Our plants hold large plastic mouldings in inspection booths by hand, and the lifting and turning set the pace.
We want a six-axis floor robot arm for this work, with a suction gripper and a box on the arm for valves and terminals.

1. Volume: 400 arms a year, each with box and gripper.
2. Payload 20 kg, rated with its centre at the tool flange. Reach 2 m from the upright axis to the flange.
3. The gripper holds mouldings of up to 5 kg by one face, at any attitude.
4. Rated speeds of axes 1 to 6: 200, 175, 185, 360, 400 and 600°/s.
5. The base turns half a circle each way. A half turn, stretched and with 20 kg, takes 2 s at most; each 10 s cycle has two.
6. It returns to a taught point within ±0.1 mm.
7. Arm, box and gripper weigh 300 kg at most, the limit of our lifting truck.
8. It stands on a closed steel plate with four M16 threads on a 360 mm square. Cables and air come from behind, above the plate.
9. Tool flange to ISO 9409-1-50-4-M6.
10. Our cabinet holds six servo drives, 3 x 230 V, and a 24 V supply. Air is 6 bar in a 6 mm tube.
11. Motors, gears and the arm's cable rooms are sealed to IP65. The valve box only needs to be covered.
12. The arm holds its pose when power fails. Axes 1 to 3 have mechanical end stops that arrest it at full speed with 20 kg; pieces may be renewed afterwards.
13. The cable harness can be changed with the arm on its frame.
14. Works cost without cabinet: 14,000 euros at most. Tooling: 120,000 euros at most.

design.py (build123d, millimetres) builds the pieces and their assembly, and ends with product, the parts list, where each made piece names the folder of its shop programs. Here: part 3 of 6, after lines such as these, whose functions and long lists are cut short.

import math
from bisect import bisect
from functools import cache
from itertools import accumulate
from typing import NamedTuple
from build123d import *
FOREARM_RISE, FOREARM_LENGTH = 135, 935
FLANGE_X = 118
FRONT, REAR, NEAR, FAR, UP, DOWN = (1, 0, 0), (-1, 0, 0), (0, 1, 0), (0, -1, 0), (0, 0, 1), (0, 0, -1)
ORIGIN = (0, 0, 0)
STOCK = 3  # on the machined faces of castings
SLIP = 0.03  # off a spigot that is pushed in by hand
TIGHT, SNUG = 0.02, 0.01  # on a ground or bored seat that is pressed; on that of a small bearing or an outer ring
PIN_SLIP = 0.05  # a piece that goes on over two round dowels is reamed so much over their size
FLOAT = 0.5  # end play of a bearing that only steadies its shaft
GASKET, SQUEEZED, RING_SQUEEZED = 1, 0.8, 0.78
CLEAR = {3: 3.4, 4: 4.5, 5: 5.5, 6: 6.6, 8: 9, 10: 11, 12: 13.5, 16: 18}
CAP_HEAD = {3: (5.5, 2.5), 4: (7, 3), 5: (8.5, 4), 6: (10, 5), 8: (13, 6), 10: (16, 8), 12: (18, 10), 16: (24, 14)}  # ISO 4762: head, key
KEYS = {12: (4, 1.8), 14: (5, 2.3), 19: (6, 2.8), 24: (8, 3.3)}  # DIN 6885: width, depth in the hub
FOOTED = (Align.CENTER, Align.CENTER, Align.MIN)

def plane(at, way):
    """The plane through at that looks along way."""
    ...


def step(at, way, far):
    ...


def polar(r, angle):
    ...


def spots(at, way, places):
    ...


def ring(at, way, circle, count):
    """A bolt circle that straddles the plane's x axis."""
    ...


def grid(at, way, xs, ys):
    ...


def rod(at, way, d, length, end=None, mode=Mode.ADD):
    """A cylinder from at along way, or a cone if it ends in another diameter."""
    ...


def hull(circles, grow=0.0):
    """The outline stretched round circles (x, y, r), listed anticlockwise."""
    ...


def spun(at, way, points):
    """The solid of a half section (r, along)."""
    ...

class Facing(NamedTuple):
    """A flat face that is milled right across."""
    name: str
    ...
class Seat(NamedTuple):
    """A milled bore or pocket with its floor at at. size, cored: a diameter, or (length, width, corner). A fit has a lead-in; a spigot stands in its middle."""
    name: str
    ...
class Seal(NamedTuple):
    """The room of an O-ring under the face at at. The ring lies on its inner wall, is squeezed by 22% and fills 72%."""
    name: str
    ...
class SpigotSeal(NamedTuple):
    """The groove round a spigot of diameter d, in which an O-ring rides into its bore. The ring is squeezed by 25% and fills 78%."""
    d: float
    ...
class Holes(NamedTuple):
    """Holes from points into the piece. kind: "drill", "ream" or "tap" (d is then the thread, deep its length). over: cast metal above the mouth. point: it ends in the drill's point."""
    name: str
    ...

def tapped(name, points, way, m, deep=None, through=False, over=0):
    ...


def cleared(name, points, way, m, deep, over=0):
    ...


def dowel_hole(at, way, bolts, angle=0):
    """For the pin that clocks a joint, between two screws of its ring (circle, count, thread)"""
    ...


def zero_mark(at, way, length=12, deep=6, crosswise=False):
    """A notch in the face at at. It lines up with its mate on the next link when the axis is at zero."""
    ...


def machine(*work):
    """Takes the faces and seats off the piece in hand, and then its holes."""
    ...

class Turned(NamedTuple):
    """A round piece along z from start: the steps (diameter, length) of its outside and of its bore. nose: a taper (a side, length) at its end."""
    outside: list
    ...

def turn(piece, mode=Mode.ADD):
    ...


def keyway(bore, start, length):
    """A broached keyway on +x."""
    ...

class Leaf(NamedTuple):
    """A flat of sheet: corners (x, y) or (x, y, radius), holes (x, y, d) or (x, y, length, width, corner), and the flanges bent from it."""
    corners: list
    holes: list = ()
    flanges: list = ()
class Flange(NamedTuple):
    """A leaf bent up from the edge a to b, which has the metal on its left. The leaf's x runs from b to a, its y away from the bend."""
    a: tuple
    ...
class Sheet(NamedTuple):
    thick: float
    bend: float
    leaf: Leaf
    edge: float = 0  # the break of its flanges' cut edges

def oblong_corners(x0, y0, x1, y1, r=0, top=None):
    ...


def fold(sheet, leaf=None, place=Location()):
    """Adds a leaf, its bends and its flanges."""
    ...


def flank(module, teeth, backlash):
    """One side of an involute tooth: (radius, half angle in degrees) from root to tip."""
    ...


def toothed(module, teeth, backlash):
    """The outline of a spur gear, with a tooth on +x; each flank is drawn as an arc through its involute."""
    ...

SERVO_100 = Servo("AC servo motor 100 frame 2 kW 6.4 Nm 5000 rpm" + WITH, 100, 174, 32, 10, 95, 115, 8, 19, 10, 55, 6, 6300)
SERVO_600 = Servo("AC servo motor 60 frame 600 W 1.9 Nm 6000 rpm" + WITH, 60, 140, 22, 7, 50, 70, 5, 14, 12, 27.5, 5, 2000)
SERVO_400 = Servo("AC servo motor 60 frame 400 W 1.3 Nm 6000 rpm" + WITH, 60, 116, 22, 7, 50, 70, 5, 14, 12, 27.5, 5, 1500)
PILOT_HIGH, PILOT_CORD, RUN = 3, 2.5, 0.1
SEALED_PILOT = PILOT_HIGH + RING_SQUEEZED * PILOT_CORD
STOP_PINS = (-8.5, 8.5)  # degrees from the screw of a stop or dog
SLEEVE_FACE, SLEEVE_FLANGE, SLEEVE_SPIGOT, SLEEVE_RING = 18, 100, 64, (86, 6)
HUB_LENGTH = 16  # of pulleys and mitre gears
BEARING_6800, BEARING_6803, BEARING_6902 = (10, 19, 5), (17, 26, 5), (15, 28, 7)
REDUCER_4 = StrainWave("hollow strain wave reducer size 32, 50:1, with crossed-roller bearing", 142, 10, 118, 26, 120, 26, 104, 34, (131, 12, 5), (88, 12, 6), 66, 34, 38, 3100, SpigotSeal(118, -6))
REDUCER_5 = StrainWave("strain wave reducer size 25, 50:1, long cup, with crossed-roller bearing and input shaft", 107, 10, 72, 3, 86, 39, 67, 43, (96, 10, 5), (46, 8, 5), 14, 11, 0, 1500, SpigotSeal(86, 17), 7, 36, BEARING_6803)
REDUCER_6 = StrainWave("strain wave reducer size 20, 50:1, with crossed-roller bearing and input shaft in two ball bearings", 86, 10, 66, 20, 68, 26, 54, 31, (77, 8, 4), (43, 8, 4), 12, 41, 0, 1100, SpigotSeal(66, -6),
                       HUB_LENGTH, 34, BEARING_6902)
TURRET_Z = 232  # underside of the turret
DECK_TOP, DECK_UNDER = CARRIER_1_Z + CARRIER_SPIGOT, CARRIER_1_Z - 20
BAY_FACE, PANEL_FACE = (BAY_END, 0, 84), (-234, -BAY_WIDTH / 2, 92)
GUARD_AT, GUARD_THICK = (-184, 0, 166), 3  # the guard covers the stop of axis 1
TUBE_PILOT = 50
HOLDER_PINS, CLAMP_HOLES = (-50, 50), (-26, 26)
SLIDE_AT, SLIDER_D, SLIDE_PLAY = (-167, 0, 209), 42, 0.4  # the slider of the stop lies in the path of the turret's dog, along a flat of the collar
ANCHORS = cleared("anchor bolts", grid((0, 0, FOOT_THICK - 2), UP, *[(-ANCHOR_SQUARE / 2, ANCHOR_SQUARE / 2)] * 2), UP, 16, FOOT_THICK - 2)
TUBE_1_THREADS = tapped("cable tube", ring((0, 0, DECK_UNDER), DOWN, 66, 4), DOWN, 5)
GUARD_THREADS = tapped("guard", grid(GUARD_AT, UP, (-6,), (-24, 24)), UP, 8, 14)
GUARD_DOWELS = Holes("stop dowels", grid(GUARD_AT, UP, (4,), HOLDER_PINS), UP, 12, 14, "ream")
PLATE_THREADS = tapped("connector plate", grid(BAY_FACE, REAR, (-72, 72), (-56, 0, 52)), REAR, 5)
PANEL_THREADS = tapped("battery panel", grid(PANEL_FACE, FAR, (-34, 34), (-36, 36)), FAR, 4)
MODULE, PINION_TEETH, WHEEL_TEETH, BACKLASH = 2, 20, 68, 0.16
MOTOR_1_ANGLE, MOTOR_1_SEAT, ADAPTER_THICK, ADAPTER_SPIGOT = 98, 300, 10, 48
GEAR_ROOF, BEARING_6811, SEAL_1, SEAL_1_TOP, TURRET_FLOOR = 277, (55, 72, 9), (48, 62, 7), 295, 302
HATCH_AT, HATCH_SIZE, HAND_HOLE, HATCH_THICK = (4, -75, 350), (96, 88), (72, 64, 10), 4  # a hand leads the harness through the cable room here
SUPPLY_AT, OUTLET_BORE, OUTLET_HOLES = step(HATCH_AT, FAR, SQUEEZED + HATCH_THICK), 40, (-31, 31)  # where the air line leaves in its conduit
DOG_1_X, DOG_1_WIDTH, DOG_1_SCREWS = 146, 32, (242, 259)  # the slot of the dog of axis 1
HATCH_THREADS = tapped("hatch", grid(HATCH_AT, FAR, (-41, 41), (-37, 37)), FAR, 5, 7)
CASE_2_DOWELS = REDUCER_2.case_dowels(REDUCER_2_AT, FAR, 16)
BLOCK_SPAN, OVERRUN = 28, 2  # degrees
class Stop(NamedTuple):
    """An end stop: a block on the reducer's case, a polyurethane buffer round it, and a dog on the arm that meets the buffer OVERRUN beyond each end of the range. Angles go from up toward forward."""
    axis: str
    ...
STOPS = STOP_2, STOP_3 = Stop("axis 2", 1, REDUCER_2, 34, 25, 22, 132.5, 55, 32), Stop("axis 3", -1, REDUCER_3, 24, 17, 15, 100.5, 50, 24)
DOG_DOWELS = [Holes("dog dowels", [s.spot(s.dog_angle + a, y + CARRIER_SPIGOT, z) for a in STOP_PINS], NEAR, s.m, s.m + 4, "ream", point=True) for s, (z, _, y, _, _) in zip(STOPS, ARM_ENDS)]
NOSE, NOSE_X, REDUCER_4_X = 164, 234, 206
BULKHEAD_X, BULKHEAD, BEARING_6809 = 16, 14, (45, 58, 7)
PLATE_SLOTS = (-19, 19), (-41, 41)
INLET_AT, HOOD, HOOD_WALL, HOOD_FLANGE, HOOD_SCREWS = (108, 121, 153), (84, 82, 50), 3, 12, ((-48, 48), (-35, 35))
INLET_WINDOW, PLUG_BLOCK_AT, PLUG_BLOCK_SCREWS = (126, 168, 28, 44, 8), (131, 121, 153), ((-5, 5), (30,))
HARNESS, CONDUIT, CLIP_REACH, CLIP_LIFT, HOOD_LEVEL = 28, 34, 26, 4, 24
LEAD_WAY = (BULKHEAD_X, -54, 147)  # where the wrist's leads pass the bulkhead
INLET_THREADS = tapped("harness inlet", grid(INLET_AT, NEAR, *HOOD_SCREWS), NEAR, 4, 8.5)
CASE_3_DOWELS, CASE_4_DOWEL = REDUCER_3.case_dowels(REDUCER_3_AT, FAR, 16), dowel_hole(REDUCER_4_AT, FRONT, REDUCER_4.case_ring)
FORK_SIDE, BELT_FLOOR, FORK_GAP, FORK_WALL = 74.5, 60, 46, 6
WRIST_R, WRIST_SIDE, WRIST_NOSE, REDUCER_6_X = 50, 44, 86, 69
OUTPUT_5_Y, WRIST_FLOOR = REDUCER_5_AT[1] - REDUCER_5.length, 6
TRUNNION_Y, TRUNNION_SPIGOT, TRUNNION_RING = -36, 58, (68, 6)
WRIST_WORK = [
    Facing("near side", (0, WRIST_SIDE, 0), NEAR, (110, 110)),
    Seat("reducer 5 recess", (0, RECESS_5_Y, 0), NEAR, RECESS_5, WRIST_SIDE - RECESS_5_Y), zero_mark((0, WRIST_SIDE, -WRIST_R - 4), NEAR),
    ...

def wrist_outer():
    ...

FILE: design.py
@cache
def wrist_core():
    floor = OUTPUT_5_Y - WRIST_FLOOR - STOCK
    with BuildPart() as core:
        add(spun(ORIGIN, NEAR, [(0, -72), (25, -72), (26, -WRIST_SIDE - STOCK), (26, -24), (36, -21), (40, -16), (40, floor - 4), (36, floor), (0, floor)]))
        add(spun(ORIGIN, FRONT, [(0, 27), (20, 27), (22, 45), (29, 49), (29, REDUCER_6_X + 28), (0, REDUCER_6_X + 29)]))
    return core.part


def make_tilting_housing():
    with BuildPart() as housing:
        add(wrist_outer())
        add(wrist_core(), mode=Mode.SUBTRACT)
        machine(*WRIST_WORK)
    return housing.part


# ================================================================ drive 1: gears, motor flange, cable tube
# The pair has 0.32 of backlash. The slip fits take 0.09 at most, growth in the quench 0.065 and the wheel's out-of-round 0.035, which leaves 0.13.
# All 0.32 are 0.44 arcminutes at the turret.
PINION_FACE, WHEEL_FACE, WHEEL_HUB = 22, 18, 4
PINION_LENGTH = SERVO_100.reach - SERVO_100.shoulder + 2
PINION = Turned([(30, PINION_LENGTH - PINION_FACE), (MODULE * (PINION_TEETH + 2), PINION_FACE)], [(SERVO_100.shaft, PINION_LENGTH)])
WHEEL_Z = TURRET_Z + SLEEVE_FACE
WHEEL_LENGTH = GEAR_ROOF + BEARING_6811[2] - WHEEL_Z
CENTRE_GEAR = Turned([(SLEEVE_FLANGE, WHEEL_HUB), (MODULE * (WHEEL_TEETH + 2), WHEEL_FACE), (60, GEAR_ROOF - WHEEL_Z - WHEEL_HUB - WHEEL_FACE), (BEARING_6811[0] + TIGHT, BEARING_6811[2])],
                     [(SLEEVE_SPIGOT, 4), (50, WHEEL_LENGTH - 4)])
WHEEL_HOLES = cleared("input sleeve", ring((0, 0, WHEEL_HUB + WHEEL_FACE - 5.5), UP, *SLEEVE_RING), UP, 5, WHEEL_HUB + WHEEL_FACE - 5.5)
WHEEL_WORK = [*(Seat("counterbore", p, UP, 10, 5.5) for p in WHEEL_HOLES.points), WHEEL_HOLES]


def cut_teeth(teeth, start, face):
    gaps = Face(Wire.make_circle(MODULE * (teeth + 4) / 2), [toothed(MODULE, teeth, BACKLASH).outer_wire()])
    extrude(Pos(0, 0, start) * gaps, face, dir=UP, mode=Mode.SUBTRACT)


def make_pinion():
    with BuildPart() as pinion:
        turn(PINION)
        cut_teeth(PINION_TEETH, PINION_LENGTH - PINION_FACE, PINION_FACE)
        keyway(SERVO_100.shaft, 0, PINION_LENGTH)
    return pinion.part


def make_centre_gear():
    with BuildPart() as wheel:
        turn(CENTRE_GEAR)
        cut_teeth(WHEEL_TEETH, WHEEL_HUB, WHEEL_FACE)
        machine(*WHEEL_WORK)
    return wheel.part


ADAPTER_NOSE = 8
ADAPTER_SEAL = Seal("turret O-ring", ORIGIN, DOWN, 55, 2.5)
ADAPTER_WORK = [
    Facing("spigot end", (0, 0, -ADAPTER_NOSE), DOWN, (SERVO_100.frame + 4,) * 2, 1),
    Seat("turret face", ORIGIN, DOWN, 146, ADAPTER_NOSE, spigot=ADAPTER_SPIGOT - 4 * SLIP), ADAPTER_SEAL,
    Facing("motor face", (0, 0, ADAPTER_THICK), UP, (SERVO_100.frame + 4,) * 2, 1),
    Seat("motor pilot", (0, 0, ADAPTER_THICK - SEALED_PILOT), UP, SERVO_100.pilot, SEALED_PILOT, fit=True),
    Seat("pinion way", (0, 0, -ADAPTER_NOSE - 0.5), UP, 36, ADAPTER_THICK - SEALED_PILOT + ADAPTER_NOSE + 0.5),
    cleared("motor screws", ring((0, 0, ADAPTER_THICK), UP, SERVO_100.circle, 4), UP, 8, ADAPTER_THICK),
]


def make_motor_flange():
    """Its spigot fixes the gears' centre distance, in a bore that is cut with the reducer's seat."""
    with BuildPart() as flange:
        with BuildSketch(Plane.XY.offset(-ADAPTER_NOSE)):
            Rectangle(SERVO_100.frame, SERVO_100.frame)
        extrude(amount=ADAPTER_NOSE + ADAPTER_THICK)
        machine(*ADAPTER_WORK)
    return flange.part


TUBE_1_FLANGE, TUBE_1_LENGTH = 5, TURRET_FLOOR - 2 - DECK_UNDER
CABLE_TUBE = Turned([(78, TUBE_1_FLANGE), (TUBE_PILOT - SLIP, 14), (SEAL_1[0], TUBE_1_LENGTH - 14)], [(42, TUBE_1_LENGTH + TUBE_1_FLANGE)], -TUBE_1_FLANGE,
                    seal=SpigotSeal(TUBE_PILOT, 6), nose=(1.5, 4))  # the nose opens the seal's lip
CABLE_TUBE_WORK = [cleared("base", ring((0, 0, -TUBE_1_FLANGE), DOWN, 66, 4), DOWN, 5, TUBE_1_FLANGE)]


def turned_piece(profile, work=()):
    with BuildPart() as piece:
        turn(profile)
        machine(*work)
    return piece.part


def make_cable_tube():
    return turned_piece(CABLE_TUBE, CABLE_TUBE_WORK)


# ================================================================ stop of axis 1
# The turret turns half a circle each way, so its dog first pushes a slider aside, which meets a lug of the holder 1.4 degrees past the end of the range.
# The slider is an aluminium tube between two steel ends. The dog strikes within 5 of the tube's axis over the whole stroke, so no guide bears the blow.
# The drive's peak of 1900 N m, 11.5 kN, leaves the tube as it is (42 MPa). In a run-in it folds at 45 kN, to 42 across, and takes 1570 J in 35 of stroke;
# the stretched arm with 20 kg brings 1330 J at full speed, rotor included, with no brake. The keeper is then unscrewed and the slider renewed.
# The first fold takes 62 kN; a lug bears 99 kN, the dog's finger 94 kN, and the two dowels 170 kN.
HOLDER_BAR, HOLDER_X, HOLDER_LUG, HOLDER_GRIP, HOLDER_PIN = (50, 192, 54), -181, 16, 10, 30
HOLDER_Z = GUARD_AT[2] + GUARD_THICK
HOLDER_FLOOR = SLIDE_AT[2] - SLIDER_D / 2 - HOLDER_Z
CRUSH_D, CRUSH_WALL, CRUSH_LENGTH, SLIDER_THICK = 32, 3, 52, 4
SLIDER = Turned([(CRUSH_D - 2 * CRUSH_WALL - RUN, 3), (SLIDER_D - RUN, SLIDER_THICK)], start=-3)
SLIDE = HOLDER_BAR[1] / 2 - HOLDER_LUG - SLIDER_THICK - CRUSH_LENGTH / 2
KEEPER_THICK, KEEPER_LENGTH, KEEPER_FOOT, KEEPER_WALL, KEEPER_LIP, KEEPER_SCREWS = 2, 156, 13, 25, 12, (-68, 68)
KEEPER_AT = (SLIDE_AT[0] - HOLDER_X - SLIDER_D / 2 - SLIDE_PLAY - 2 * KEEPER_THICK, 0, HOLDER_FLOOR)
KEEPER_THREADS = tapped("keeper", grid(KEEPER_AT, UP, (-KEEPER_FOOT / 2,), KEEPER_SCREWS), UP, 4)
SLIDE_KEEPER = Sheet(KEEPER_THICK, KEEPER_THICK, Leaf(oblong_corners(-KEEPER_FOOT, -KEEPER_LENGTH / 2, 0, KEEPER_LENGTH / 2), [(-KEEPER_FOOT / 2, y, CLEAR[4]) for y in KEEPER_SCREWS], [
    Flange((0, -KEEPER_LENGTH / 2), (0, KEEPER_LENGTH / 2), Leaf(oblong_corners(0, 0, KEEPER_LENGTH, KEEPER_WALL), flanges=[
        Flange((KEEPER_LENGTH, KEEPER_WALL), (0, KEEPER_WALL), Leaf(oblong_corners(0, 0, KEEPER_LENGTH, KEEPER_LIP, top=3)), -45)]))]))
HOLDER_SCREWS = cleared("base", [(x - HOLDER_X, y, HOLDER_GRIP) for x, y, _ in GUARD_THREADS.points], UP, 8, HOLDER_GRIP)
SLIDE_HOLDER_WORK = [
    Facing("underside", ORIGIN, DOWN, HOLDER_BAR[:2], 1),
    Facing("top", (0, 0, HOLDER_BAR[2]), UP, HOLDER_BAR[:2], 1),
    Seat("slideway", (0, 0, HOLDER_FLOOR), UP, (HOLDER_BAR[0] + 22, HOLDER_BAR[1] - 2 * HOLDER_LUG, 10), HOLDER_BAR[2] - HOLDER_FLOOR),
    *(Seat("counterbore", p, UP, 14, HOLDER_FLOOR - HOLDER_GRIP) for p in HOLDER_SCREWS.points), HOLDER_SCREWS, KEEPER_THREADS,
    Holes("dowels", [(x - HOLDER_X, y, 0) for x, y, _ in GUARD_DOWELS.points], DOWN, GUARD_DOWELS.d + PIN_SLIP, HOLDER_PIN - GUARD_DOWELS.deep - GUARD_THICK + FLOAT, "ream"),
]
DOG_1_THICK, DOG_1_STEP, DOG_1_ENDS, DOG_1_GRIP = 26, 13, (201, 268), 18  # it lies in the turret's slot, and its finger hangs down beside the collar
DOG_1_HOLES = cleared("turret", [(DOG_1_GRIP, 0, z) for z in DOG_1_SCREWS], FRONT, 8, DOG_1_GRIP)
TURRET_DOG_WORK = [
    *(Facing(name, (x, 0, sum(DOG_1_ENDS) / 2), way, (DOG_1_WIDTH + 2, DOG_1_ENDS[1] - DOG_1_ENDS[0] + 2), 1) for name, x, way in (("back", 0, REAR), ("front", DOG_1_THICK, FRONT))),
    Seat("finger", (DOG_1_STEP, 0, TURRET_Z - 20), REAR, (DOG_1_WIDTH + 14, 40, 6), DOG_1_STEP),
    *(Seat("counterbore", p, FRONT, 14, DOG_1_THICK - DOG_1_GRIP) for p in DOG_1_HOLES.points), DOG_1_HOLES,
]


def make_slide_holder():
    with BuildPart() as holder:
        Box(*HOLDER_BAR, align=FOOTED)
        machine(*SLIDE_HOLDER_WORK)
    return holder.part


def make_slider():
    """One of the slider's two ends."""
    return turned_piece(SLIDER)


def make_crush_tube():
    with BuildPart() as tube:
        with BuildSketch():
            Circle(CRUSH_D / 2)
            Circle(CRUSH_D / 2 - CRUSH_WALL, mode=Mode.SUBTRACT)
        extrude(amount=CRUSH_LENGTH / 2, both=True)
    return tube.part


def make_slide_keeper():
    """Keeps the slider on the holder's floor and against the collar."""
    return sheet_piece(SLIDE_KEEPER)

def make_turret_dog():
    with BuildPart() as dog:
        with Locations((DOG_1_THICK / 2, 0, DOG_1_ENDS[0])):
            Box(DOG_1_THICK, DOG_1_WIDTH, DOG_1_ENDS[1] - DOG_1_ENDS[0], align=FOOTED)
        machine(*TURRET_DOG_WORK)
    return dog.part


# ================================================================ stops of axes 2 and 3
# The buffers are of hard polyurethane, 75 Shore D, which takes 20 J a cm3 when squeezed to half, and then presses with 80 MPa.
# The safety board drops the brake as soon as an axis is too fast to halt inside its range, so the brake is on when the dog arrives. A run-in at full speed and reach with 20 kg:
#   Shoulder: links and load 820 J, rotor 130 J and gravity 255 J, in all 1205 J; a pad of 32 x 22 x 51 takes 715 J, and the brake 580 J on the way.
#   Elbow: 183 J, 27 J and 100 J, in all 310 J; a pad of 26 x 15 x 46 takes 355 J, and needs no brake.
# The pads end at 56 kN and 31 kN; the two hardened dowels in block and dog bear 120 kN and 77 kN. After a run-in the buffer is renewed.
BLOCK_CORNER, BUFFER_PLAY = 3.5, 0.5


def arc(span, inner, outer):
    """A sector of a ring round y, centred on +z."""
    x, z = polar(3 * outer, 90 - span / 2)
    with BuildSketch(Plane.XZ) as sector:
        Circle(outer)
        Circle(inner, mode=Mode.SUBTRACT)
        Polygon((0, 0), (x, z), (-x, z), align=None, mode=Mode.INTERSECT)
        fillet(sector.vertices(), BLOCK_CORNER)
    return sector.sketch.face()


class Block(NamedTuple):
    """A steel arc that stands on y = 0: a screw holds it, and two dowels, which its blind holes keep in, take the blow. A dog is as wide as the buffer."""
    stop: Stop
    high: float
    socket: float  # how far the dowels reach into it
    dog: bool = False

    @property
    def radii(self):
        reducer, m = self.stop.reducer, self.stop.m
        return reducer.pilot / 2, self.stop.reach if self.dog else (reducer.case_ring[0] + CAP_HEAD[m][0]) / 2 + 2.5

    @property
    def holes(self):
        grip = self.high - self.stop.m - 2
        return cleared("screw", [self.stop.spot(0, grip)], NEAR, self.stop.m, grip)

    @property
    def work(self):
        m = self.stop.m
        return [Seat("counterbore", self.holes.points[0], NEAR, CAP_HEAD[m][0] + 1, m + 2), self.holes,
                Holes("dowels", [self.stop.spot(a, 0) for a in STOP_PINS], FAR, m + PIN_SLIP, self.socket + FLOAT, "ream")]

    @property
    def outline(self):
        return arc(BLOCK_SPAN, *self.radii)


SHOULDER_STOP, ELBOW_STOP = (Block(s, s.high, s.pin - holes.deep - s.reducer.flange) for s, holes in zip(STOPS, (CASE_2_DOWELS, CASE_3_DOWELS)))
SHOULDER_DOG, ELBOW_DOG = (Block(s, s.dog_high, s.dog_pin - holes.deep, True) for s, holes in zip(STOPS, DOG_DOWELS))


def arc_block(block):
    with BuildPart() as piece:
        extrude(block.outline, block.high, dir=NEAR)
        machine(*block.work)
    return piece.part


def make_shoulder_stop():
    return arc_block(SHOULDER_STOP)


def make_elbow_stop():
    return arc_block(ELBOW_STOP)


def make_shoulder_dog():
    return arc_block(SHOULDER_DOG)


def make_elbow_dog():
    return arc_block(ELBOW_DOG)


def buffer(block, dog):
    """Two pads, and the band that joins them round the block; it lies on z = 0."""
    inner, outer = dog.radii
    with BuildPart() as pads:
        with BuildSketch() as outline:
            add(Plane.XZ.to_local_coords(arc(block.stop.span, inner + BUFFER_PLAY, outer)))
            add(Plane.XZ.to_local_coords(arc(BLOCK_SPAN, inner - 5, block.radii[1])), mode=Mode.SUBTRACT)
        extrude(outline.sketch, block.stop.buffer, dir=UP)
    return pads.part


def make_shoulder_buffer():
    return buffer(SHOULDER_STOP, SHOULDER_DOG)


def make_elbow_buffer():
    return buffer(ELBOW_STOP, ELBOW_DOG)


# ================================================================ belt drives, HTD 5M
BELT_PITCH, BELT_WIDTH, BELT_BACK = 5, 9, 1.5
GAP_DEEP, GAP_ROOT, GAP_FLANK, GAP_TIP = 2.2, 1.65, 6, 0.5  # the 5M groove: depth, root radius, flank angle, tip radius
MOTOR_TEETH, TEETH_4, TEETH_5 = 24, 40, 36
PULLEY_HUB, PULLEY_RIM, DISC_THICK = 2, 1.5, 1.5
PULLEY_Y = BELT_FLOOR + SERVO_400.shoulder
BELT_Z = PULLEY_HUB + PULLEY_RIM + 1.75


def pulley_d(teeth):
    return round(teeth * BELT_PITCH / math.pi - 1.14, 2)


def pulley_steps(teeth):
    return [(pulley_d(teeth) + 6, PULLEY_RIM), (pulley_d(teeth), HUB_LENGTH - PULLEY_HUB - PULLEY_RIM)]


MOTOR_PULLEY = Turned([(22, PULLEY_HUB), *pulley_steps(MOTOR_TEETH)], [(SERVO_400.shaft, HUB_LENGTH)], edge=0.3)
WRIST_PULLEY = Turned(pulley_steps(TEETH_5), [(REDUCER_5.boss + 3, HUB_LENGTH - PULLEY_HUB - REDUCER_5.hub), (REDUCER_5.shaft, REDUCER_5.hub)], PULLEY_HUB, 0.3)  # a cup over the reducer's input bearing
HOLLOW_PULLEY = Turned([(50, 5), (60, SERVO_600.shoulder + PULLEY_HUB - 5), *pulley_steps(TEETH_4)], [(BEARING_6809[0], SERVO_600.shoulder + HUB_LENGTH)], -SERVO_600.shoulder, 0.3)
SET_SCREW_Z, SHAFT_FLAT = -2.5, 21.8
SET_SCREW_THREADS = [tapped("set screw", [step((0, 0, SET_SCREW_Z), way, 30)], way, 4, 8, through=True) for way in (FRONT, FAR)]


def gap_side(teeth, inset=0.0):
    """One side of the tooth gap on +x, or of a path that lies inset from it: the root, both ends of the flank, and the middle and end of the tip's arc."""
    rim, along, across = pulley_d(teeth) / 2, Vector(polar(1, GAP_FLANK)), Vector(polar(1, GAP_FLANK + 90))
    root = Vector(rim - GAP_DEEP + GAP_ROOT, 0)
    beside = root + across * (GAP_ROOT + GAP_TIP)
    tip = beside + along * (math.sqrt(beside.dot(along) ** 2 + (rim - GAP_TIP) ** 2 - beside.length ** 2) - beside.dot(along))
    return [root - Vector(GAP_ROOT - inset, 0), root + across * (GAP_ROOT - inset), *(tip + way.normalized() * (GAP_TIP + inset) for way in (-across, tip.normalized() - across, tip))]


def grooves(teeth):
    root, foot, head, middle, end = gap_side(teeth)
    other = lambda p: Vector(p.X, -p.Y)
    gap = Face(Wire([Edge.make_three_point_arc(foot, root, other(foot)), Edge.make_line(other(foot), other(head)), Edge.make_three_point_arc(other(head), other(middle), other(end)),
                     *Wire.make_polygon([other(end), other(end) * 1.1, end * 1.1, end], close=False).edges(), Edge.make_three_point_arc(end, middle, head), Edge.make_line(head, foot)]))
    with BuildSketch(Plane.XY.offset(PULLEY_HUB + PULLEY_RIM)) as gaps:
        with PolarLocations(0, teeth, 180 / teeth):
            add(gap)
    extrude(gaps.sketch, HUB_LENGTH, dir=UP, mode=Mode.SUBTRACT)


def keyed_pulley(profile, teeth):
    with BuildPart() as pulley:
        turn(profile)
        grooves(teeth)
        keyway(SERVO_400.shaft, 0, HUB_LENGTH)
    return pulley.part


def make_motor_pulley():
    return keyed_pulley(MOTOR_PULLEY, MOTOR_TEETH)


def make_wrist_pulley():
    return keyed_pulley(WRIST_PULLEY, TEETH_5)


def make_hollow_pulley():
    with BuildPart() as pulley:
        turn(HOLLOW_PULLEY)
        grooves(TEETH_4)
        machine(*SET_SCREW_THREADS)
    return pulley.part


def sheet_piece(sheet, work=()):
    with BuildPart() as piece:
        fold(sheet)
        machine(*work)
    return piece.part


PULLEY_DISC_D = pulley_d(MOTOR_TEETH) + 6


def make_pulley_disc():
    """The pulley's outer flange, which the shaft's end screw holds."""
    with BuildPart() as disc:
        with BuildSketch():
            Circle(PULLEY_DISC_D / 2)
            Circle(CLEAR[5] / 2, mode=Mode.SUBTRACT)
        extrude(amount=DISC_THICK)
    return disc.part


def make_belt(teeth, span):
    """From the driven pulley at the origin to the motor's on +x. Its teeth are left out"""
    wheels = [(0, 0, pulley_d(teeth) / 2), (span, 0, pulley_d(MOTOR_TEETH) / 2)]
    with BuildPart() as belt:
        with BuildSketch(Plane.XY.offset(BELT_Z)):
            add(hull(wheels, BELT_BACK))
            add(hull(wheels), mode=Mode.SUBTRACT)
        extrude(amount=BELT_WIDTH)
    return belt.part


PLATE_THICK = 5
MOTOR_PLATE = Sheet(PLATE_THICK, 0, Leaf([(33, -32), (33, 32), (28, 48.5, 3), (-28, 48.5, 3), (-33, 32), (-33, -32), (-28, -48.5, 3), (28, -48.5, 3)],
                                         [(0, 0, SERVO_400.pilot - 2)] + [(x, y, 9, CLEAR[5], 2.7) for x in PLATE_SLOTS[0] for y in PLATE_SLOTS[1]]))
PLATE_MOTOR_THREADS = tapped("motor", ring(ORIGIN, DOWN, SERVO_400.circle, 4), DOWN, 5, PLATE_THICK, through=True)
MOTOR_PLATE_WORK = [Seat("motor pilot", (0, 0, PLATE_THICK + 0.5), DOWN, SERVO_400.pilot, PLATE_THICK + 0.5, SERVO_400.pilot - 2, fit=True), PLATE_MOTOR_THREADS]


def make_motor_plate():
    """Slides in its slots to tension the belt."""
    return sheet_piece(MOTOR_PLATE, MOTOR_PLATE_WORK)


# ================================================================ drive 4: hollow shaft and cable guide, along z from the bulkhead
SHAFT_4_START = -SERVO_600.shoulder - HUB_LENGTH
SHAFT_4_FACE, SHAFT_4_FLANGE = REDUCER_4_X - REDUCER_4.shoulder - BULKHEAD_X, 6
HOLLOW_SHAFT = Turned([(BEARING_6809[0] - SLIP, -SHAFT_4_START - 1), (BEARING_6809[0] + TIGHT, BEARING_6809[2] + 1), (48, SHAFT_4_FACE - SHAFT_4_FLANGE - BEARING_6809[2]), (72, SHAFT_4_FLANGE + 2)],
                      [(36, SHAFT_4_FACE - SHAFT_4_START), (REDUCER_4.shaft, 2)], SHAFT_4_START)
SHAFT_4_HOLES = cleared("wave generator", ring((0, 0, SHAFT_4_FACE), UP, 56, 6), UP, 4, SHAFT_4_FLANGE)
HOLLOW_SHAFT_WORK = [SHAFT_4_HOLES, *(Seat("flat", step((0, 0, -SERVO_600.shoulder - SET_SCREW_Z), way, SHAFT_FLAT), way, (22, 6.4, 3), 1.5) for way in (FRONT, NEAR))]
GUIDE_D, GUIDE_WALL, GUIDE_LENGTH = 32, 1.5, 258
GUIDE_FLANGE = Turned([(REDUCER_4.bore - SLIP, 14), (58, 4)], [(GUIDE_D + 0.1, 18)], -14)
GUIDE_HOLES = cleared("reducer 4 output", ring((0, 0, 4), UP, 48, 4), UP, 4, 4)
BUSH_BORE, BUSH_FLANGE = 22, 2
SHIELD_THICK, SHIELD_WALL, SHIELD_FOOT, SHIELD_ROOF = 3, (-21, 10), 18, 42
LEAD_TIE_RISE, LEAD_TIE_X = 14, 1
SHIELD_AT = (0, LEAD_WAY[1] + LEAD_TIE_RISE, LEAD_WAY[2])


def pulley_shield():
    """Stands between the leads and the pulley of axis 4, and brings them to the middle of the guide tube. Its x is the elbow's, its y runs down."""
    (rear, front), half, axis = SHIELD_WALL, 24 + SHIELD_FOOT / 2, LEAD_WAY[2] - FOREARM_RISE
    reach = -SHIELD_AT[1] - 2 * SHIELD_THICK
    foot = Leaf(oblong_corners(0, 0, SHIELD_FOOT, 19, top=8), [(SHIELD_FOOT / 2, LEAD_TIE_RISE - SHIELD_THICK, CLEAR[5])])
    roof = Leaf(oblong_corners(0, 0, SHIELD_ROOF, reach + SHIELD_ROOF / 2, top=14), [(SHIELD_ROOF / 2, reach, GUIDE_D - 2 * GUIDE_WALL)])
    return Sheet(SHIELD_THICK, SHIELD_THICK, Leaf(oblong_corners(rear, -half, front, half), flanges=[
        Flange((rear, axis + SHIELD_ROOF / 2), (rear, axis - SHIELD_ROOF / 2), roof), *(Flange((front, y), (front, y + SHIELD_FOOT), foot, -90) for y in (-half, half - SHIELD_FOOT))]))


SHIELD_TIE = tapped("lead tie", [(LEAD_TIE_X, 0, 0)], DOWN, 5, SHIELD_THICK, through=True)


def make_pulley_shield():
    return sheet_piece(pulley_shield(), [SHIELD_TIE])


def make_bush():
    return turned_piece(Turned([(GUIDE_D - 2 * GUIDE_WALL, 6), (GUIDE_D, BUSH_FLANGE)], [(BUSH_BORE, 6 + BUSH_FLANGE)], -6, 0.7))


def make_hollow_shaft():
    return turned_piece(HOLLOW_SHAFT, HOLLOW_SHAFT_WORK)


def make_guide_flange():
    return turned_piece(GUIDE_FLANGE, [GUIDE_HOLES])


def make_guide_tube():
    with BuildPart() as tube:
        with BuildSketch():
            Circle(GUIDE_D / 2)
            Circle(GUIDE_D / 2 - GUIDE_WALL, mode=Mode.SUBTRACT)
        extrude(amount=-GUIDE_LENGTH)
    return tube.part


# ================================================================ wrist: these lie along z from the wrist centre, toward the far cheek
BEARING_6808, SEAL_5, SEAL_6 = (40, 52, 7), (45, 58, 7), (18, 26, 4)
MITRE_MODULE, MITRE_TEETH, MITRE_FACE, MITRE_BORE = 1.5, 20, 6, 12
MITRE_SEAT, SHIM = REDUCER_6_X - REDUCER_6.shoulder, 0.5  # a shim behind each gear sets the mesh
MITRE_BACK = MITRE_SEAT - SHIM
SUPPORT_Z, TRUNNION_FLANGE, HOLDER_FLANGE = BELT_FLOOR + 1, 6, 8
CROSS_COLLAR = PULLEY_Y - MITRE_SEAT - 2 * BEARING_6902[2]  # gear and pulley clamp the inner rings against it; the bearing at the pulley floats
TRUNNION = Turned([(TRUNNION_SPIGOT - SLIP, -TRUNNION_Y - MITRE_SEAT), (76, TRUNNION_FLANGE), (SEAL_5[0], SUPPORT_Z - FLOAT - 1 + TRUNNION_Y - TRUNNION_FLANGE), (43.5, 1),
                   (BEARING_6808[0] - SLIP, PULLEY_Y - SUPPORT_Z + FLOAT)],
                  [(BEARING_6902[1], BEARING_6902[2]), (SEAL_6[1], SEAL_6[2]), (23, CROSS_COLLAR - SEAL_6[2] - FLOAT), (BEARING_6902[1], BEARING_6902[2] + FLOAT)], MITRE_SEAT, 0.3,
                  SpigotSeal(TRUNNION_SPIGOT, MITRE_SEAT + 3.5))
TRUNNION_HOLES = cleared("tilting housing", ring((0, 0, TRUNNION_FLANGE - TRUNNION_Y), UP, *TRUNNION_RING), UP, 4, TRUNNION_FLANGE)
HOLDER_START = 48
BEARING_HOLDER = Turned([(REDUCER_5.front - SLIP, BELT_FLOOR - HOLDER_START), (REDUCER_5.d, HOLDER_FLANGE), (62, 3)],
                        [(SEAL_5[1], SEAL_5[2]), (BEARING_6808[1] - SNUG, SUPPORT_Z + BEARING_6808[2] - HOLDER_START - SEAL_5[2]), (49, 3)], HOLDER_START, seal=SpigotSeal(REDUCER_5.front, HOLDER_START + 5))
HOLDER_HOLES = cleared("cheek", ring((0, 0, BELT_FLOOR + HOLDER_FLANGE), UP, *REDUCER_5.case_ring[:2]), UP, REDUCER_5.case_ring[2], HOLDER_FLANGE)
CROSS_JOURNAL = (BEARING_6902[0] + SNUG, BEARING_6902[2] - 0.5)
CROSS_SHAFT = Turned([(MITRE_BORE - SLIP, HUB_LENGTH + SHIM), CROSS_JOURNAL, (SEAL_6[0], CROSS_COLLAR), CROSS_JOURNAL, (SERVO_400.shaft - SLIP, HUB_LENGTH)], start=MITRE_BACK - HUB_LENGTH + 0.5, edge=0.3)
KEY_LENGTH = 12
CROSS_KEYS = [(MITRE_BORE, MITRE_BACK - HUB_LENGTH / 2), (SERVO_400.shaft, PULLEY_Y + HUB_LENGTH / 2)]
CROSS_THREADS = [tapped("gear end", [(0, 0, CROSS_SHAFT.start)], DOWN, 4, 11), tapped("pulley end", [(0, 0, CROSS_SHAFT.end)], UP, 5, 11)]


def key_seat(d):
    """The radius of a keyway's floor."""
    return d / 2 - 0.6 * KEYS[d][0]


CROSS_SHAFT_WORK = [Seat("keyway", (key_seat(d), 0, z), FRONT, (KEYS[d][0], KEY_LENGTH, KEYS[d][0] / 2 - 0.01), d / 2 - key_seat(d)) for d, z in CROSS_KEYS] + CROSS_THREADS


def make_trunnion():
    return turned_piece(TRUNNION, [TRUNNION_HOLES])


def make_bearing_holder():
    return turned_piece(BEARING_HOLDER, [HOLDER_HOLES])


def make_cross_shaft():
    return turned_piece(CROSS_SHAFT, CROSS_SHAFT_WORK)


def make_key(d):
    with BuildPart() as key:
        with BuildSketch():
            SlotOverall(KEY_LENGTH - 0.1, KEYS[d][0], rotation=90)
        extrude(amount=KEYS[d][0])
    return key.part


def make_mitre_gear():
    """Its back on z = 0, the cones' apex on +z. Its spiral teeth are drawn straight"""
    slant, pitch = math.sqrt(0.5), MITRE_MODULE * MITRE_TEETH / 2
    cone, apex = pitch / slant, Vector(0, 0, MITRE_BACK)
    heel = Plane((pitch, 0, MITRE_BACK - pitch), x_dir=(slant, 0, slant), z_dir=(-slant, 0, slant))
    side = [polar(r, a) for r, a in flank(MITRE_MODULE, MITRE_TEETH / slant, 0.15)[::2]]
    side = [(side[0][0] - 0.4, side[0][1])] + side
    points = [heel.from_local_coords((u - cone, k * v)) for k, way in ((-1, side), (1, side[::-1])) for u, v in way]
    toe = 1 - MITRE_FACE / cone
    tooth = Solid.make_loft([Wire.make_polygon([apex + (p - apex) * f for p in points]) for f in (0.995, toe + 0.005)], True)
    root = heel.from_local_coords((-1.25 * MITRE_MODULE, 0))
    tip = apex + (root - apex) * toe
    with BuildPart() as gear:
        add(spun(ORIGIN, UP, [(MITRE_BORE / 2, 0), (9.5, 0), (9.5, 1), (13, 1), (13, root.Z - root.X + 13), (root.X, root.Z), (tip.X, tip.Z), (tip.X - 0.8, HUB_LENGTH), (MITRE_BORE / 2, HUB_LENGTH)]))
        with PolarLocations(0, MITRE_TEETH):
            add(tooth)
        keyway(MITRE_BORE, 0, HUB_LENGTH)
    return gear.part


def make_shim():
    """Notched, to pass the key."""
    with BuildPart() as shim:
        turn(Turned([(19, SHIM)], [(MITRE_BORE + 0.1, SHIM)], edge=0.1))
        keyway(MITRE_BORE, 0, SHIM)
    return shim.part


# Tool face to ISO 9409-1-50-4-M6, on z = 0
FLANGE_THICK = FLANGE_X - REDUCER_6_X - REDUCER_6.length
TOOL_FLANGE = Turned([(63 - SLIP, FLANGE_THICK + 3)], [(REDUCER_6.output, 3), (20, FLANGE_THICK - 6), (31.5, 6)], -FLANGE_THICK - 3)
TOOL_THREADS = tapped("tool", ring(ORIGIN, UP, 50, 4), UP, 6, 11)
FLANGE_HOLES = cleared("reducer 6 output", ring((0, 0, -5), UP, *REDUCER_6.output_ring[:2]), UP, 4, FLANGE_THICK - 5)
OUTPUT_6_DOWEL = dowel_hole((0, 0, -FLANGE_THICK), DOWN, REDUCER_6.output_ring)
TOOL_FLANGE_WORK = [*(Seat("counterbore", p, UP, 8, 5) for p in FLANGE_HOLES.points), FLANGE_HOLES, TOOL_THREADS, Holes("dowel", [(0, 25, 0)], UP, 6, 8, "ream"),
                    zero_mark((0, 35.5, TOOL_FLANGE.start), DOWN), OUTPUT_6_DOWEL]


def make_tool_flange():
    return turned_piece(TOOL_FLANGE, TOOL_FLANGE_WORK)


# ================================================================ sheet pieces of the base
def holes_of(pattern, at, way, d):
    """A pattern's places in the flat of the plate that covers it."""
    return [(round(p.X, 3), round(p.Y, 3), d) for p in (plane(at, way).to_local_coords(Vector(p)) for p in pattern.points)]


class Socket(NamedTuple):
    """A B-size bulkhead housing, which lies along x"""
    at: tuple
    flange: float
    pitch: float
    cut: float

    def holes(self, at):
        return grid(at, UP, (-self.pitch / 2, self.pitch / 2), (-16, 16))


SOCKETS = POWER_SOCKET, SIGNAL_SOCKET = Socket((0, 26), 140, 130, 108), Socket((-13, -26), 113, 103, 82)  # sizes 24B and 16B, so that neither plug fits the other
SOCKET_WIDTH, SOCKET_CUT, INSERT_WIDTH, INSERT_DEEP = 43, 35, 34, 18
AIR_AT, AIR_THREAD = (54, -20), 14
BOARD, BOARD_THICK, BOARD_HOLES, STANDOFF = (26, 84), 1.6, (-37, 37), 22  # it lies between the sockets, behind their inserts
PLATE_EDGE = oblong_corners(-80, -63, 80, 60, 4)
PLATE_HOLES = holes_of(PLATE_THREADS, BAY_FACE, REAR, CLEAR[5])
CONNECTOR_PLATE = Sheet(4, 0, Leaf(PLATE_EDGE, PLATE_HOLES + [(*s.at, s.cut, SOCKET_CUT, 0.5) for s in SOCKETS] + [(*AIR_AT, AIR_THREAD + 0.5)]))
SOCKET_THREADS = tapped("sockets", [p for s in SOCKETS for p in s.holes((*s.at, CONNECTOR_PLATE.thick))], UP, 4, CONNECTOR_PLATE.thick, through=True)
STANDOFF_HOLES = Holes("standoffs", [(x, 0, CONNECTOR_PLATE.thick) for x in BOARD_HOLES], UP, 4.2, CONNECTOR_PLATE.thick, "ream", True)
EARTH_THREAD = tapped("earth", [(AIR_AT[0], -41, 0)], DOWN, 4, CONNECTOR_PLATE.thick, through=True)
CONNECTOR_PLATE_WORK = [SOCKET_THREADS, STANDOFF_HOLES, EARTH_THREAD]
PLATE_GASKET = Sheet(GASKET, 0, Leaf(PLATE_EDGE, PLATE_HOLES + [(0, 0, 130, 102, 10)]))
BATTERY_PANEL = Sheet(3, 0, Leaf(oblong_corners(-41, -44, 41, 44, 4), holes_of(PANEL_THREADS, PANEL_FACE, FAR, CLEAR[4])))
PANEL_GASKET = Sheet(GASKET, 0, BATTERY_PANEL.leaf._replace(holes=BATTERY_PANEL.leaf.holes + [(0, 0, 56, 68, 8)]))
CELL_D, CELL_LENGTH, STRAP_HOLE = 18.5, 50.5, 26.5
STRAP_THREADS = tapped("strap", grid(ORIGIN, DOWN, (0,), (-STRAP_HOLE, STRAP_HOLE)), DOWN, 3, BATTERY_PANEL.thick, through=True)
STRAP_WIDTH, PAD, PAD_SQUEEZED = 24, 3, 2  # the strap clamps the cells on a foam pad, and stays clear of their ends
LEG_HIGH = CELL_D + PAD_SQUEEZED - 3
STRAP_FOOT = Leaf(oblong_corners(0, 0, STRAP_WIDTH, 10, top=2), [(STRAP_WIDTH / 2, STRAP_HOLE - 21, CLEAR[3])])
STRAP_LEG = Leaf(oblong_corners(0, 0, STRAP_WIDTH, LEG_HIGH), flanges=[Flange((STRAP_WIDTH, LEG_HIGH), (0, LEG_HIGH), STRAP_FOOT, -90)])
BATTERY_STRAP = Sheet(1, 1, Leaf(oblong_corners(-STRAP_WIDTH / 2, -18, STRAP_WIDTH / 2, 18), flanges=[Flange((k * STRAP_WIDTH / 2, k * 18), (-k * STRAP_WIDTH / 2, k * 18), STRAP_LEG) for k in (1, -1)]))
GUARD_HALF, GUARD_BACK, GUARD_FRONT = HOLDER_BAR[1] / 2, HOLDER_X - HOLDER_BAR[0] / 2 - GUARD_AT[0], 31  # the guard takes its width from the holder
GUARD_EDGE = [(22, 30), (GUARD_FRONT, 64), (GUARD_FRONT, GUARD_HALF), (GUARD_BACK + 2, GUARD_HALF), (GUARD_BACK + 2, GUARD_HALF - 4), (GUARD_BACK, GUARD_HALF - 4)]
GUARD_FLOOR = GUARD_EDGE + [(x, -y) for x, y in GUARD_EDGE[::-1]]
GUARD_SIDE, GUARD_REAR = Leaf(oblong_corners(0, 0, GUARD_FRONT - GUARD_BACK - 2, 69, top=3)), Leaf(oblong_corners(0, 0, 2 * GUARD_HALF - 8, 33, top=3))
GUARD = Sheet(GUARD_THICK, GUARD_THICK, Leaf(GUARD_FLOOR, holes_of(GUARD_THREADS, GUARD_AT, UP, CLEAR[8]) + holes_of(GUARD_DOWELS, GUARD_AT, UP, CLEAR[12]),
                                             [Flange(*GUARD_FLOOR[k:k + 2], leaf) for k, leaf in ((2, GUARD_SIDE), (8, GUARD_SIDE), (5, GUARD_REAR))]))
# The harness is clamped under the cable tube, on a bracket that two of the tube's screws hold. The clamp's screws face the connector window
GRIP_SHEET, GRIP_X, GRIP_DROP, GRIP_HALF, GRIP_BORE, GRIP_GAP = 3, 31, 23, (30, 71, 29), 35, 1
GRIP_AT = (GRIP_X, 0, DECK_UNDER - TUBE_1_FLANGE - GRIP_DROP)
GRIP_SCREWS = [k for k, (x, _, _) in enumerate(TUBE_1_THREADS.points) if x > 0]
GRIP_EDGE = [(GRIP_X - GRIP_SHEET, 36), (12, 36, 3), (12, 20, 2), (22, 8)]
CLAMP_BRACKET = Sheet(GRIP_SHEET, GRIP_SHEET, Leaf(GRIP_EDGE + [(x, -y, *r) for x, y, *r in GRIP_EDGE[::-1]], flanges=[
    Flange((GRIP_EDGE[0][0], -GRIP_EDGE[0][1]), GRIP_EDGE[0], Leaf(oblong_corners(0, 0, 2 * GRIP_EDGE[0][1], GRIP_DROP + GRIP_HALF[0] / 2 - 2 * GRIP_SHEET, top=3)))]))
GRIP_THREADS = tapped("harness clamp", [(GRIP_X, y, GRIP_DROP) for y in CLAMP_HOLES], REAR, 6, GRIP_SHEET, through=True)
CLAMP_BRACKET_WORK = [cleared("cable tube", [(*TUBE_1_THREADS.points[k][:2], 0) for k in GRIP_SCREWS], DOWN, 5, GRIP_SHEET), GRIP_THREADS]


def make_connector_plate():
    return sheet_piece(CONNECTOR_PLATE, CONNECTOR_PLATE_WORK)


def make_plate_gasket():
    return sheet_piece(PLATE_GASKET)


def make_battery_panel():
    return sheet_piece(BATTERY_PANEL, [STRAP_THREADS])


def make_panel_gasket():
    return sheet_piece(PANEL_GASKET)


def make_battery_strap():
    return sheet_piece(BATTERY_STRAP)


def make_foam_pad():
    """A strip whose ends are folded up, between the cells' ends and the window's walls."""
    between = CELL_LENGTH - 0.7
    with BuildPart() as pad:
        Box(between + 2 * PAD, 34, 14, align=FOOTED)
        with Locations((0, 0, PAD)):
            Box(between, 34, 14, align=FOOTED, mode=Mode.SUBTRACT)
    return pad.part


def make_guard():
    return sheet_piece(GUARD)


def make_clamp_bracket():
    return sheet_piece(CLAMP_BRACKET, CLAMP_BRACKET_WORK)


def make_clamp_half():
    """The harness runs along x. Each half is less than half a ring, so that two squeeze it when their screws have drawn them shut."""
    length, width, high = GRIP_HALF
    with BuildPart() as half:
        Box(length, width, high - GRIP_GAP / 2, align=FOOTED)
        fillet(half.edges().filter_by(Axis.Z), 4)
        rod((-length / 2, 0, high), FRONT, GRIP_BORE, length, mode=Mode.SUBTRACT)
        machine(cleared("bracket", grid((0, 0, high), UP, (0,), CLAMP_HOLES), UP, 6, high))
    return half.part


def make_battery_board():
    """Joins the two cells, each through a fuse and a diode, to the six encoders."""
    with BuildPart() as board:
        with BuildSketch():
            Rectangle(*BOARD)
            with Locations(*((0, y) for y in BOARD_HOLES)):
                Circle(1.6, mode=Mode.SUBTRACT)
        extrude(amount=BOARD_THICK)
    return board.part


def make_socket(s):
    """A heavy-duty bulkhead housing with its keyed insert and locking levers."""
    with BuildPart() as socket:
        with BuildSketch():
            RectangleRounded(s.flange, SOCKET_WIDTH, 4)
        extrude(amount=4)
        with BuildSketch():
            RectangleRounded(s.flange - 20, SOCKET_WIDTH - 2, 4)
        extrude(amount=29)
        with BuildSketch():
            Rectangle(s.cut - 4, INSERT_WIDTH)
        extrude(amount=-INSERT_DEEP)
        with BuildSketch(Plane.XY.offset(29)):
            Rectangle(s.cut, SOCKET_CUT)
            with Locations((20, SOCKET_CUT / 2 - 2)):
                Rectangle(6, 4, mode=Mode.SUBTRACT)
        extrude(amount=-16, mode=Mode.SUBTRACT)
        with Locations((0, 0, 20)):
            with GridLocations(s.cut - 20, SOCKET_WIDTH, 2, 2):
                Box(14, 3, 14)
        machine(cleared("plate", s.holes((0, 0, 4)), UP, 4, 4))
    return socket.part


def make_air_union():
    """A push-in bulkhead union for 6 mm tube."""
    return turned_piece(Turned([(AIR_THREAD, 20), (18, 5), (12, 6)], [(6, 12), (4, 7), (6, 12)], -20))


def make_cell():
    """Its can lies in an insulating sleeve that covers both ends, and is drawn as one with it"""
    return turned_piece(Turned([(CELL_D, CELL_LENGTH)], start=-CELL_LENGTH / 2))


def make_anchor_bolt():
    """Its thread lies in the cell's frame, under the foot, and is left out"""
    with BuildPart() as bolt:
        turn(Turned([(16, ANCHORS.deep), (30, 3)], start=-ANCHORS.deep))
        with BuildSketch(Plane.XY.offset(3)):
            RegularPolygon(12, 6, major_radius=False)
        extrude(amount=10)
    return bolt.part


def make_eye_bolt():
    """DIN 580 M12"""
    with BuildPart() as eye:
        turn(Turned([(12, 20.5), (30, 8)], start=-20.5))
        with Locations((0, 0, 26)):
            Torus(21, 6, rotation=(90, 0, 0))
    return eye.part


# ================================================================ harness fittings
HOOD_GLAND, HOOD_MOUTH = 18, 34  # below the hood's middle; the width of its mouth
HOOD_GRIP = SQUEEZED + 4  # its gasket and its flange
GROMMET_PINCH, GROMMET_TIGHT = 1, 2  # a grommet's ways are so much under their cables, which swell it into its seat; its collar is so much over its hole
GROMMET_LENGTH, OUTLET_CIRCLE, INLET_CIRCLE = 16, 22, 16  # its length in an outlet; the circles on which five and three trunks pass
PLUG_BLOCK, TRUNK_PLUG, PLUG_CIRCLE = (18, 48, 45), (19, 25), 24
CLIP_TAIL, CLIP_FOOT, CLIP_SLIT = 5.5, 2, 0.5
CLAMP_HIGH, CLAMP_BORE_Z = 45, 22
HOOD_THREAD = tapped("gland", [(HOOD[0] / 2, HOOD_GLAND, HOOD_LEVEL)], FRONT, 16, HOOD_WALL, through=True)
TRUNK_THREAD = 7
TRUNK_SOCKETS = tapped("trunks", spots((-PLUG_BLOCK[0] / 2, 0, HOOD_LEVEL), REAR, [polar(PLUG_CIRCLE / 2, 180 + 120 * k) for k in range(3)]), REAR, 16, TRUNK_THREAD + 3)
HATCH_EDGE, HATCH_HOLES = oblong_corners(*(k * size / 2 for k in (-1, 1) for size in HATCH_SIZE), 8), holes_of(HATCH_THREADS, HATCH_AT, FAR, CLEAR[5])
HATCH = Sheet(HATCH_THICK, 0, Leaf(HATCH_EDGE, HATCH_HOLES + [(0, 0, OUTLET_BORE)]))
HATCH_GASKET = Sheet(GASKET, 0, Leaf(HATCH_EDGE, HATCH_HOLES + [(0, 0, *HAND_HOLE)]))
INLET_GASKET = Sheet(GASKET, 0, Leaf(oblong_corners(*(k * size / 2 for k in (-1, 1) for size in (HOOD[0] + 2 * HOOD_FLANGE, HOOD[1])), 5),
                                     holes_of(INLET_THREADS, INLET_AT, NEAR, CLEAR[4]) + [(0, 0, HOOD[0] - 2 * HOOD_WALL, HOOD[1] - 2 * HOOD_WALL, 3)]))
SUPPLY_THREADS = tapped("conduit outlet", grid((0, 0, HATCH_THICK), UP, OUTLET_HOLES, (0,)), UP, 5, HATCH_THICK, through=True)


def make_hatch():
    return sheet_piece(HATCH, [SUPPLY_THREADS])


def make_hatch_gasket():
    return sheet_piece(HATCH_GASKET)


def make_outlet():
    """One of the two halves that are closed round the harness or the conduit."""
    with BuildPart() as outlet:
        with BuildSketch():
            add(hull([(0, OUTLET_HOLES[1], 7), (0, 0, 24), (0, OUTLET_HOLES[0], 7), (0, 0, 24)]))
        extrude(amount=4)
        turn(Turned([(44, 16), (48, 8)]))
        rod(ORIGIN, UP, OUTLET_BORE - 2, 24, mode=Mode.SUBTRACT)
        machine(cleared("turret", grid((0, 0, 4), UP, (0,), OUTLET_HOLES), UP, 5, 4))
        split(bisect_by=Plane.XZ)
    return outlet.part

def outlet_grommet(d, ways):
    """Seals and grips what leaves an outlet; its collar sits in the wall, behind the outlet's halves. It is slit to each way, and the slits close as it is fitted"""
    with BuildPart() as grommet:
        turn(Turned([(OUTLET_BORE + GROMMET_TIGHT, HATCH_THICK), (OUTLET_BORE - 2, GROMMET_LENGTH)], start=-HATCH_THICK))
        with Locations(*ways):
            Hole((d - GROMMET_PINCH) / 2)
    return grommet.part


def make_harness_grommet():
    return outlet_grommet(TRUNK_D, ring(ORIGIN, UP, OUTLET_CIRCLE, 5))


def make_conduit_grommet():
    return outlet_grommet(CONDUIT, [ORIGIN])


def archway(width, length, mode=Mode.ADD):
    """The hood's mouth, which is open down to the face; it runs in from the flange's rear edge."""
    start = -HOOD[0] / 2 - HOOD_FLANGE
    rod((start, 0, HOOD_LEVEL), FRONT, width, length, mode=mode)
    with Locations((start + length / 2, 0, 0)):
        Box(length, width, HOOD_LEVEL, align=FOOTED, mode=mode)


def make_inlet():
    """A junction hood, which goes on over the plugged harness. That comes in at its rear, and the lead to the junction box leaves at its front; its y runs down."""
    length, width, high = HOOD
    with BuildPart() as inlet:
        with BuildSketch():
            RectangleRounded(length + 2 * HOOD_FLANGE, width, 5)
        extrude(amount=HOOD_GRIP)
        with BuildSketch():
            RectangleRounded(length, width, 5)
        extrude(amount=high)
        fillet(inlet.edges().group_by(Axis.Z)[-1], 3)
        archway(HOOD_MOUTH + 2 * HOOD_WALL, HOOD_FLANGE)
        rod((length / 2, -HOOD_GLAND, HOOD_LEVEL), FRONT, 14, 3)  # a spare way, plugged
        with BuildSketch():
            RectangleRounded(length - 2 * HOOD_WALL, width - 2 * HOOD_WALL, 3)
        extrude(amount=high - HOOD_WALL, mode=Mode.SUBTRACT)
        archway(HOOD_MOUTH, HOOD_FLANGE + HOOD_WALL, Mode.SUBTRACT)
        machine(cleared("elbow", grid((0, 0, HOOD_GRIP), UP, *HOOD_SCREWS), UP, 4, HOOD_GRIP), HOOD_THREAD)
        split(bisect_by=Plane.XY.offset(SQUEEZED))  # it stands on its gasket
    return inlet.part


def make_inlet_gasket():
    return sheet_piece(INLET_GASKET)


def make_inlet_grommet():
    """Slit to each of its three ways, so that it is laid round the trunks; the slits close as it is fitted"""
    with BuildPart() as grommet:
        archway(HOOD_MOUTH, HOOD_FLANGE)
        for way in ring((0, 0, HOOD_LEVEL), REAR, INLET_CIRCLE, 3):
            rod(way, REAR, TRUNK_D - GROMMET_PINCH, HOOD[0], mode=Mode.SUBTRACT)
        split(bisect_by=Plane.XY.offset(SQUEEZED))
    return grommet.part


def make_plug_block():
    """Three sockets in its rear face take the trunks. The leads of motors 4 to 6 leave under it, through the window, and that of the junction box in front"""
    length, width, _ = PLUG_BLOCK
    with BuildPart() as block:
        with Locations((0, 5, 0)):
            Box(length, width + 10, 3, align=FOOTED)
        Box(*PLUG_BLOCK, align=FOOTED)
        machine(cleared("elbow", grid((0, 0, 3), UP, *PLUG_BLOCK_SCREWS), UP, 3, 3))
        for p in TRUNK_SOCKETS.points:
            rod(p, FRONT, TRUNK_SOCKETS.d, TRUNK_SOCKETS.deep, mode=Mode.SUBTRACT)
    return block.part


def make_trunk_plug():
    """It passes the cable tube and the turret's outlet beside the other four trunks, which leave 21 free"""
    d, length = TRUNK_PLUG
    return turned_piece(Turned([(TRUNK_SOCKETS.d, TRUNK_THREAD), (d, 10), (d - 2, length - 10)], start=-TRUNK_THREAD))


def clip_rise(bundle):
    return bundle / 2 + CLIP_LIFT


def make_clip(bundle):
    """A cushioned loop clip, which is sprung open, laid round the bundle and screwed down; the bundle runs along y."""
    with BuildPart() as clip:
        with BuildSketch():
            with Locations(((CLIP_REACH - CLIP_TAIL) / 2, 0)):
                Rectangle(CLIP_REACH + CLIP_TAIL, 14)
            Circle(CLEAR[6] / 2, mode=Mode.SUBTRACT)
        extrude(amount=CLIP_FOOT)
        rod((CLIP_REACH, -7, clip_rise(bundle)), NEAR, bundle + 6, 14)
        rod((CLIP_REACH, -7, clip_rise(bundle)), NEAR, bundle + 1, 14, mode=Mode.SUBTRACT)
        with Locations(Pos(CLIP_REACH, 0, clip_rise(bundle)) * Rot(0, 225, 0)):
            Box(CLIP_SLIT, 14, bundle / 2 + 3.5, align=FOOTED, mode=Mode.SUBTRACT)
    return clip.part


def make_tie(m, stud, bore, rise):
    """A cable tie on a screw-in mount; the bundle runs along y."""
    with BuildPart() as tie:
        turn(Turned([(m, stud), (2 * m, rise - bore / 2)], start=-stud))
        rod((0, -4, rise), NEAR, bore + 3, 8)
        rod((0, -4, rise), NEAR, bore, 8, mode=Mode.SUBTRACT)
    return tie.part


def make_conduit_clamp(guide=False):
    """The conduit runs along x. A guide is wider and bell-mouthed, so that the conduit slides in it."""
    bore, flare = ((CONDUIT + 3) / 2, 2.5) if guide else ((CONDUIT + 1) / 2, 0.5)
    with BuildPart() as clamp:
        Box(26, 66, CLAMP_HIGH, align=FOOTED)
        fillet(clamp.edges().filter_by(Axis.Z), 4)
        add(spun((0, 0, CLAMP_BORE_Z), FRONT, [(0, -13), (bore + flare, -13), (bore, 3 * flare - 13), (bore, 13 - 3 * flare), (bore + flare, 13), (0, 13)]), mode=Mode.SUBTRACT)
        machine(cleared("bracket", grid((0, 0, CLAMP_HIGH), UP, (0,), CLAMP_HOLES), UP, 5, CLAMP_HIGH))
    return clamp.part


def make_gland(thread, d, length, bore):
    with BuildPart() as gland:
        turn(Turned([(thread, 9), (d, length)], [(bore, length + 9)], -9))
    return gland.part


def make_lamp():
    return turned_piece(Turned([(12, 22), (14, 4)], start=-22))


CLAMP_X = -52
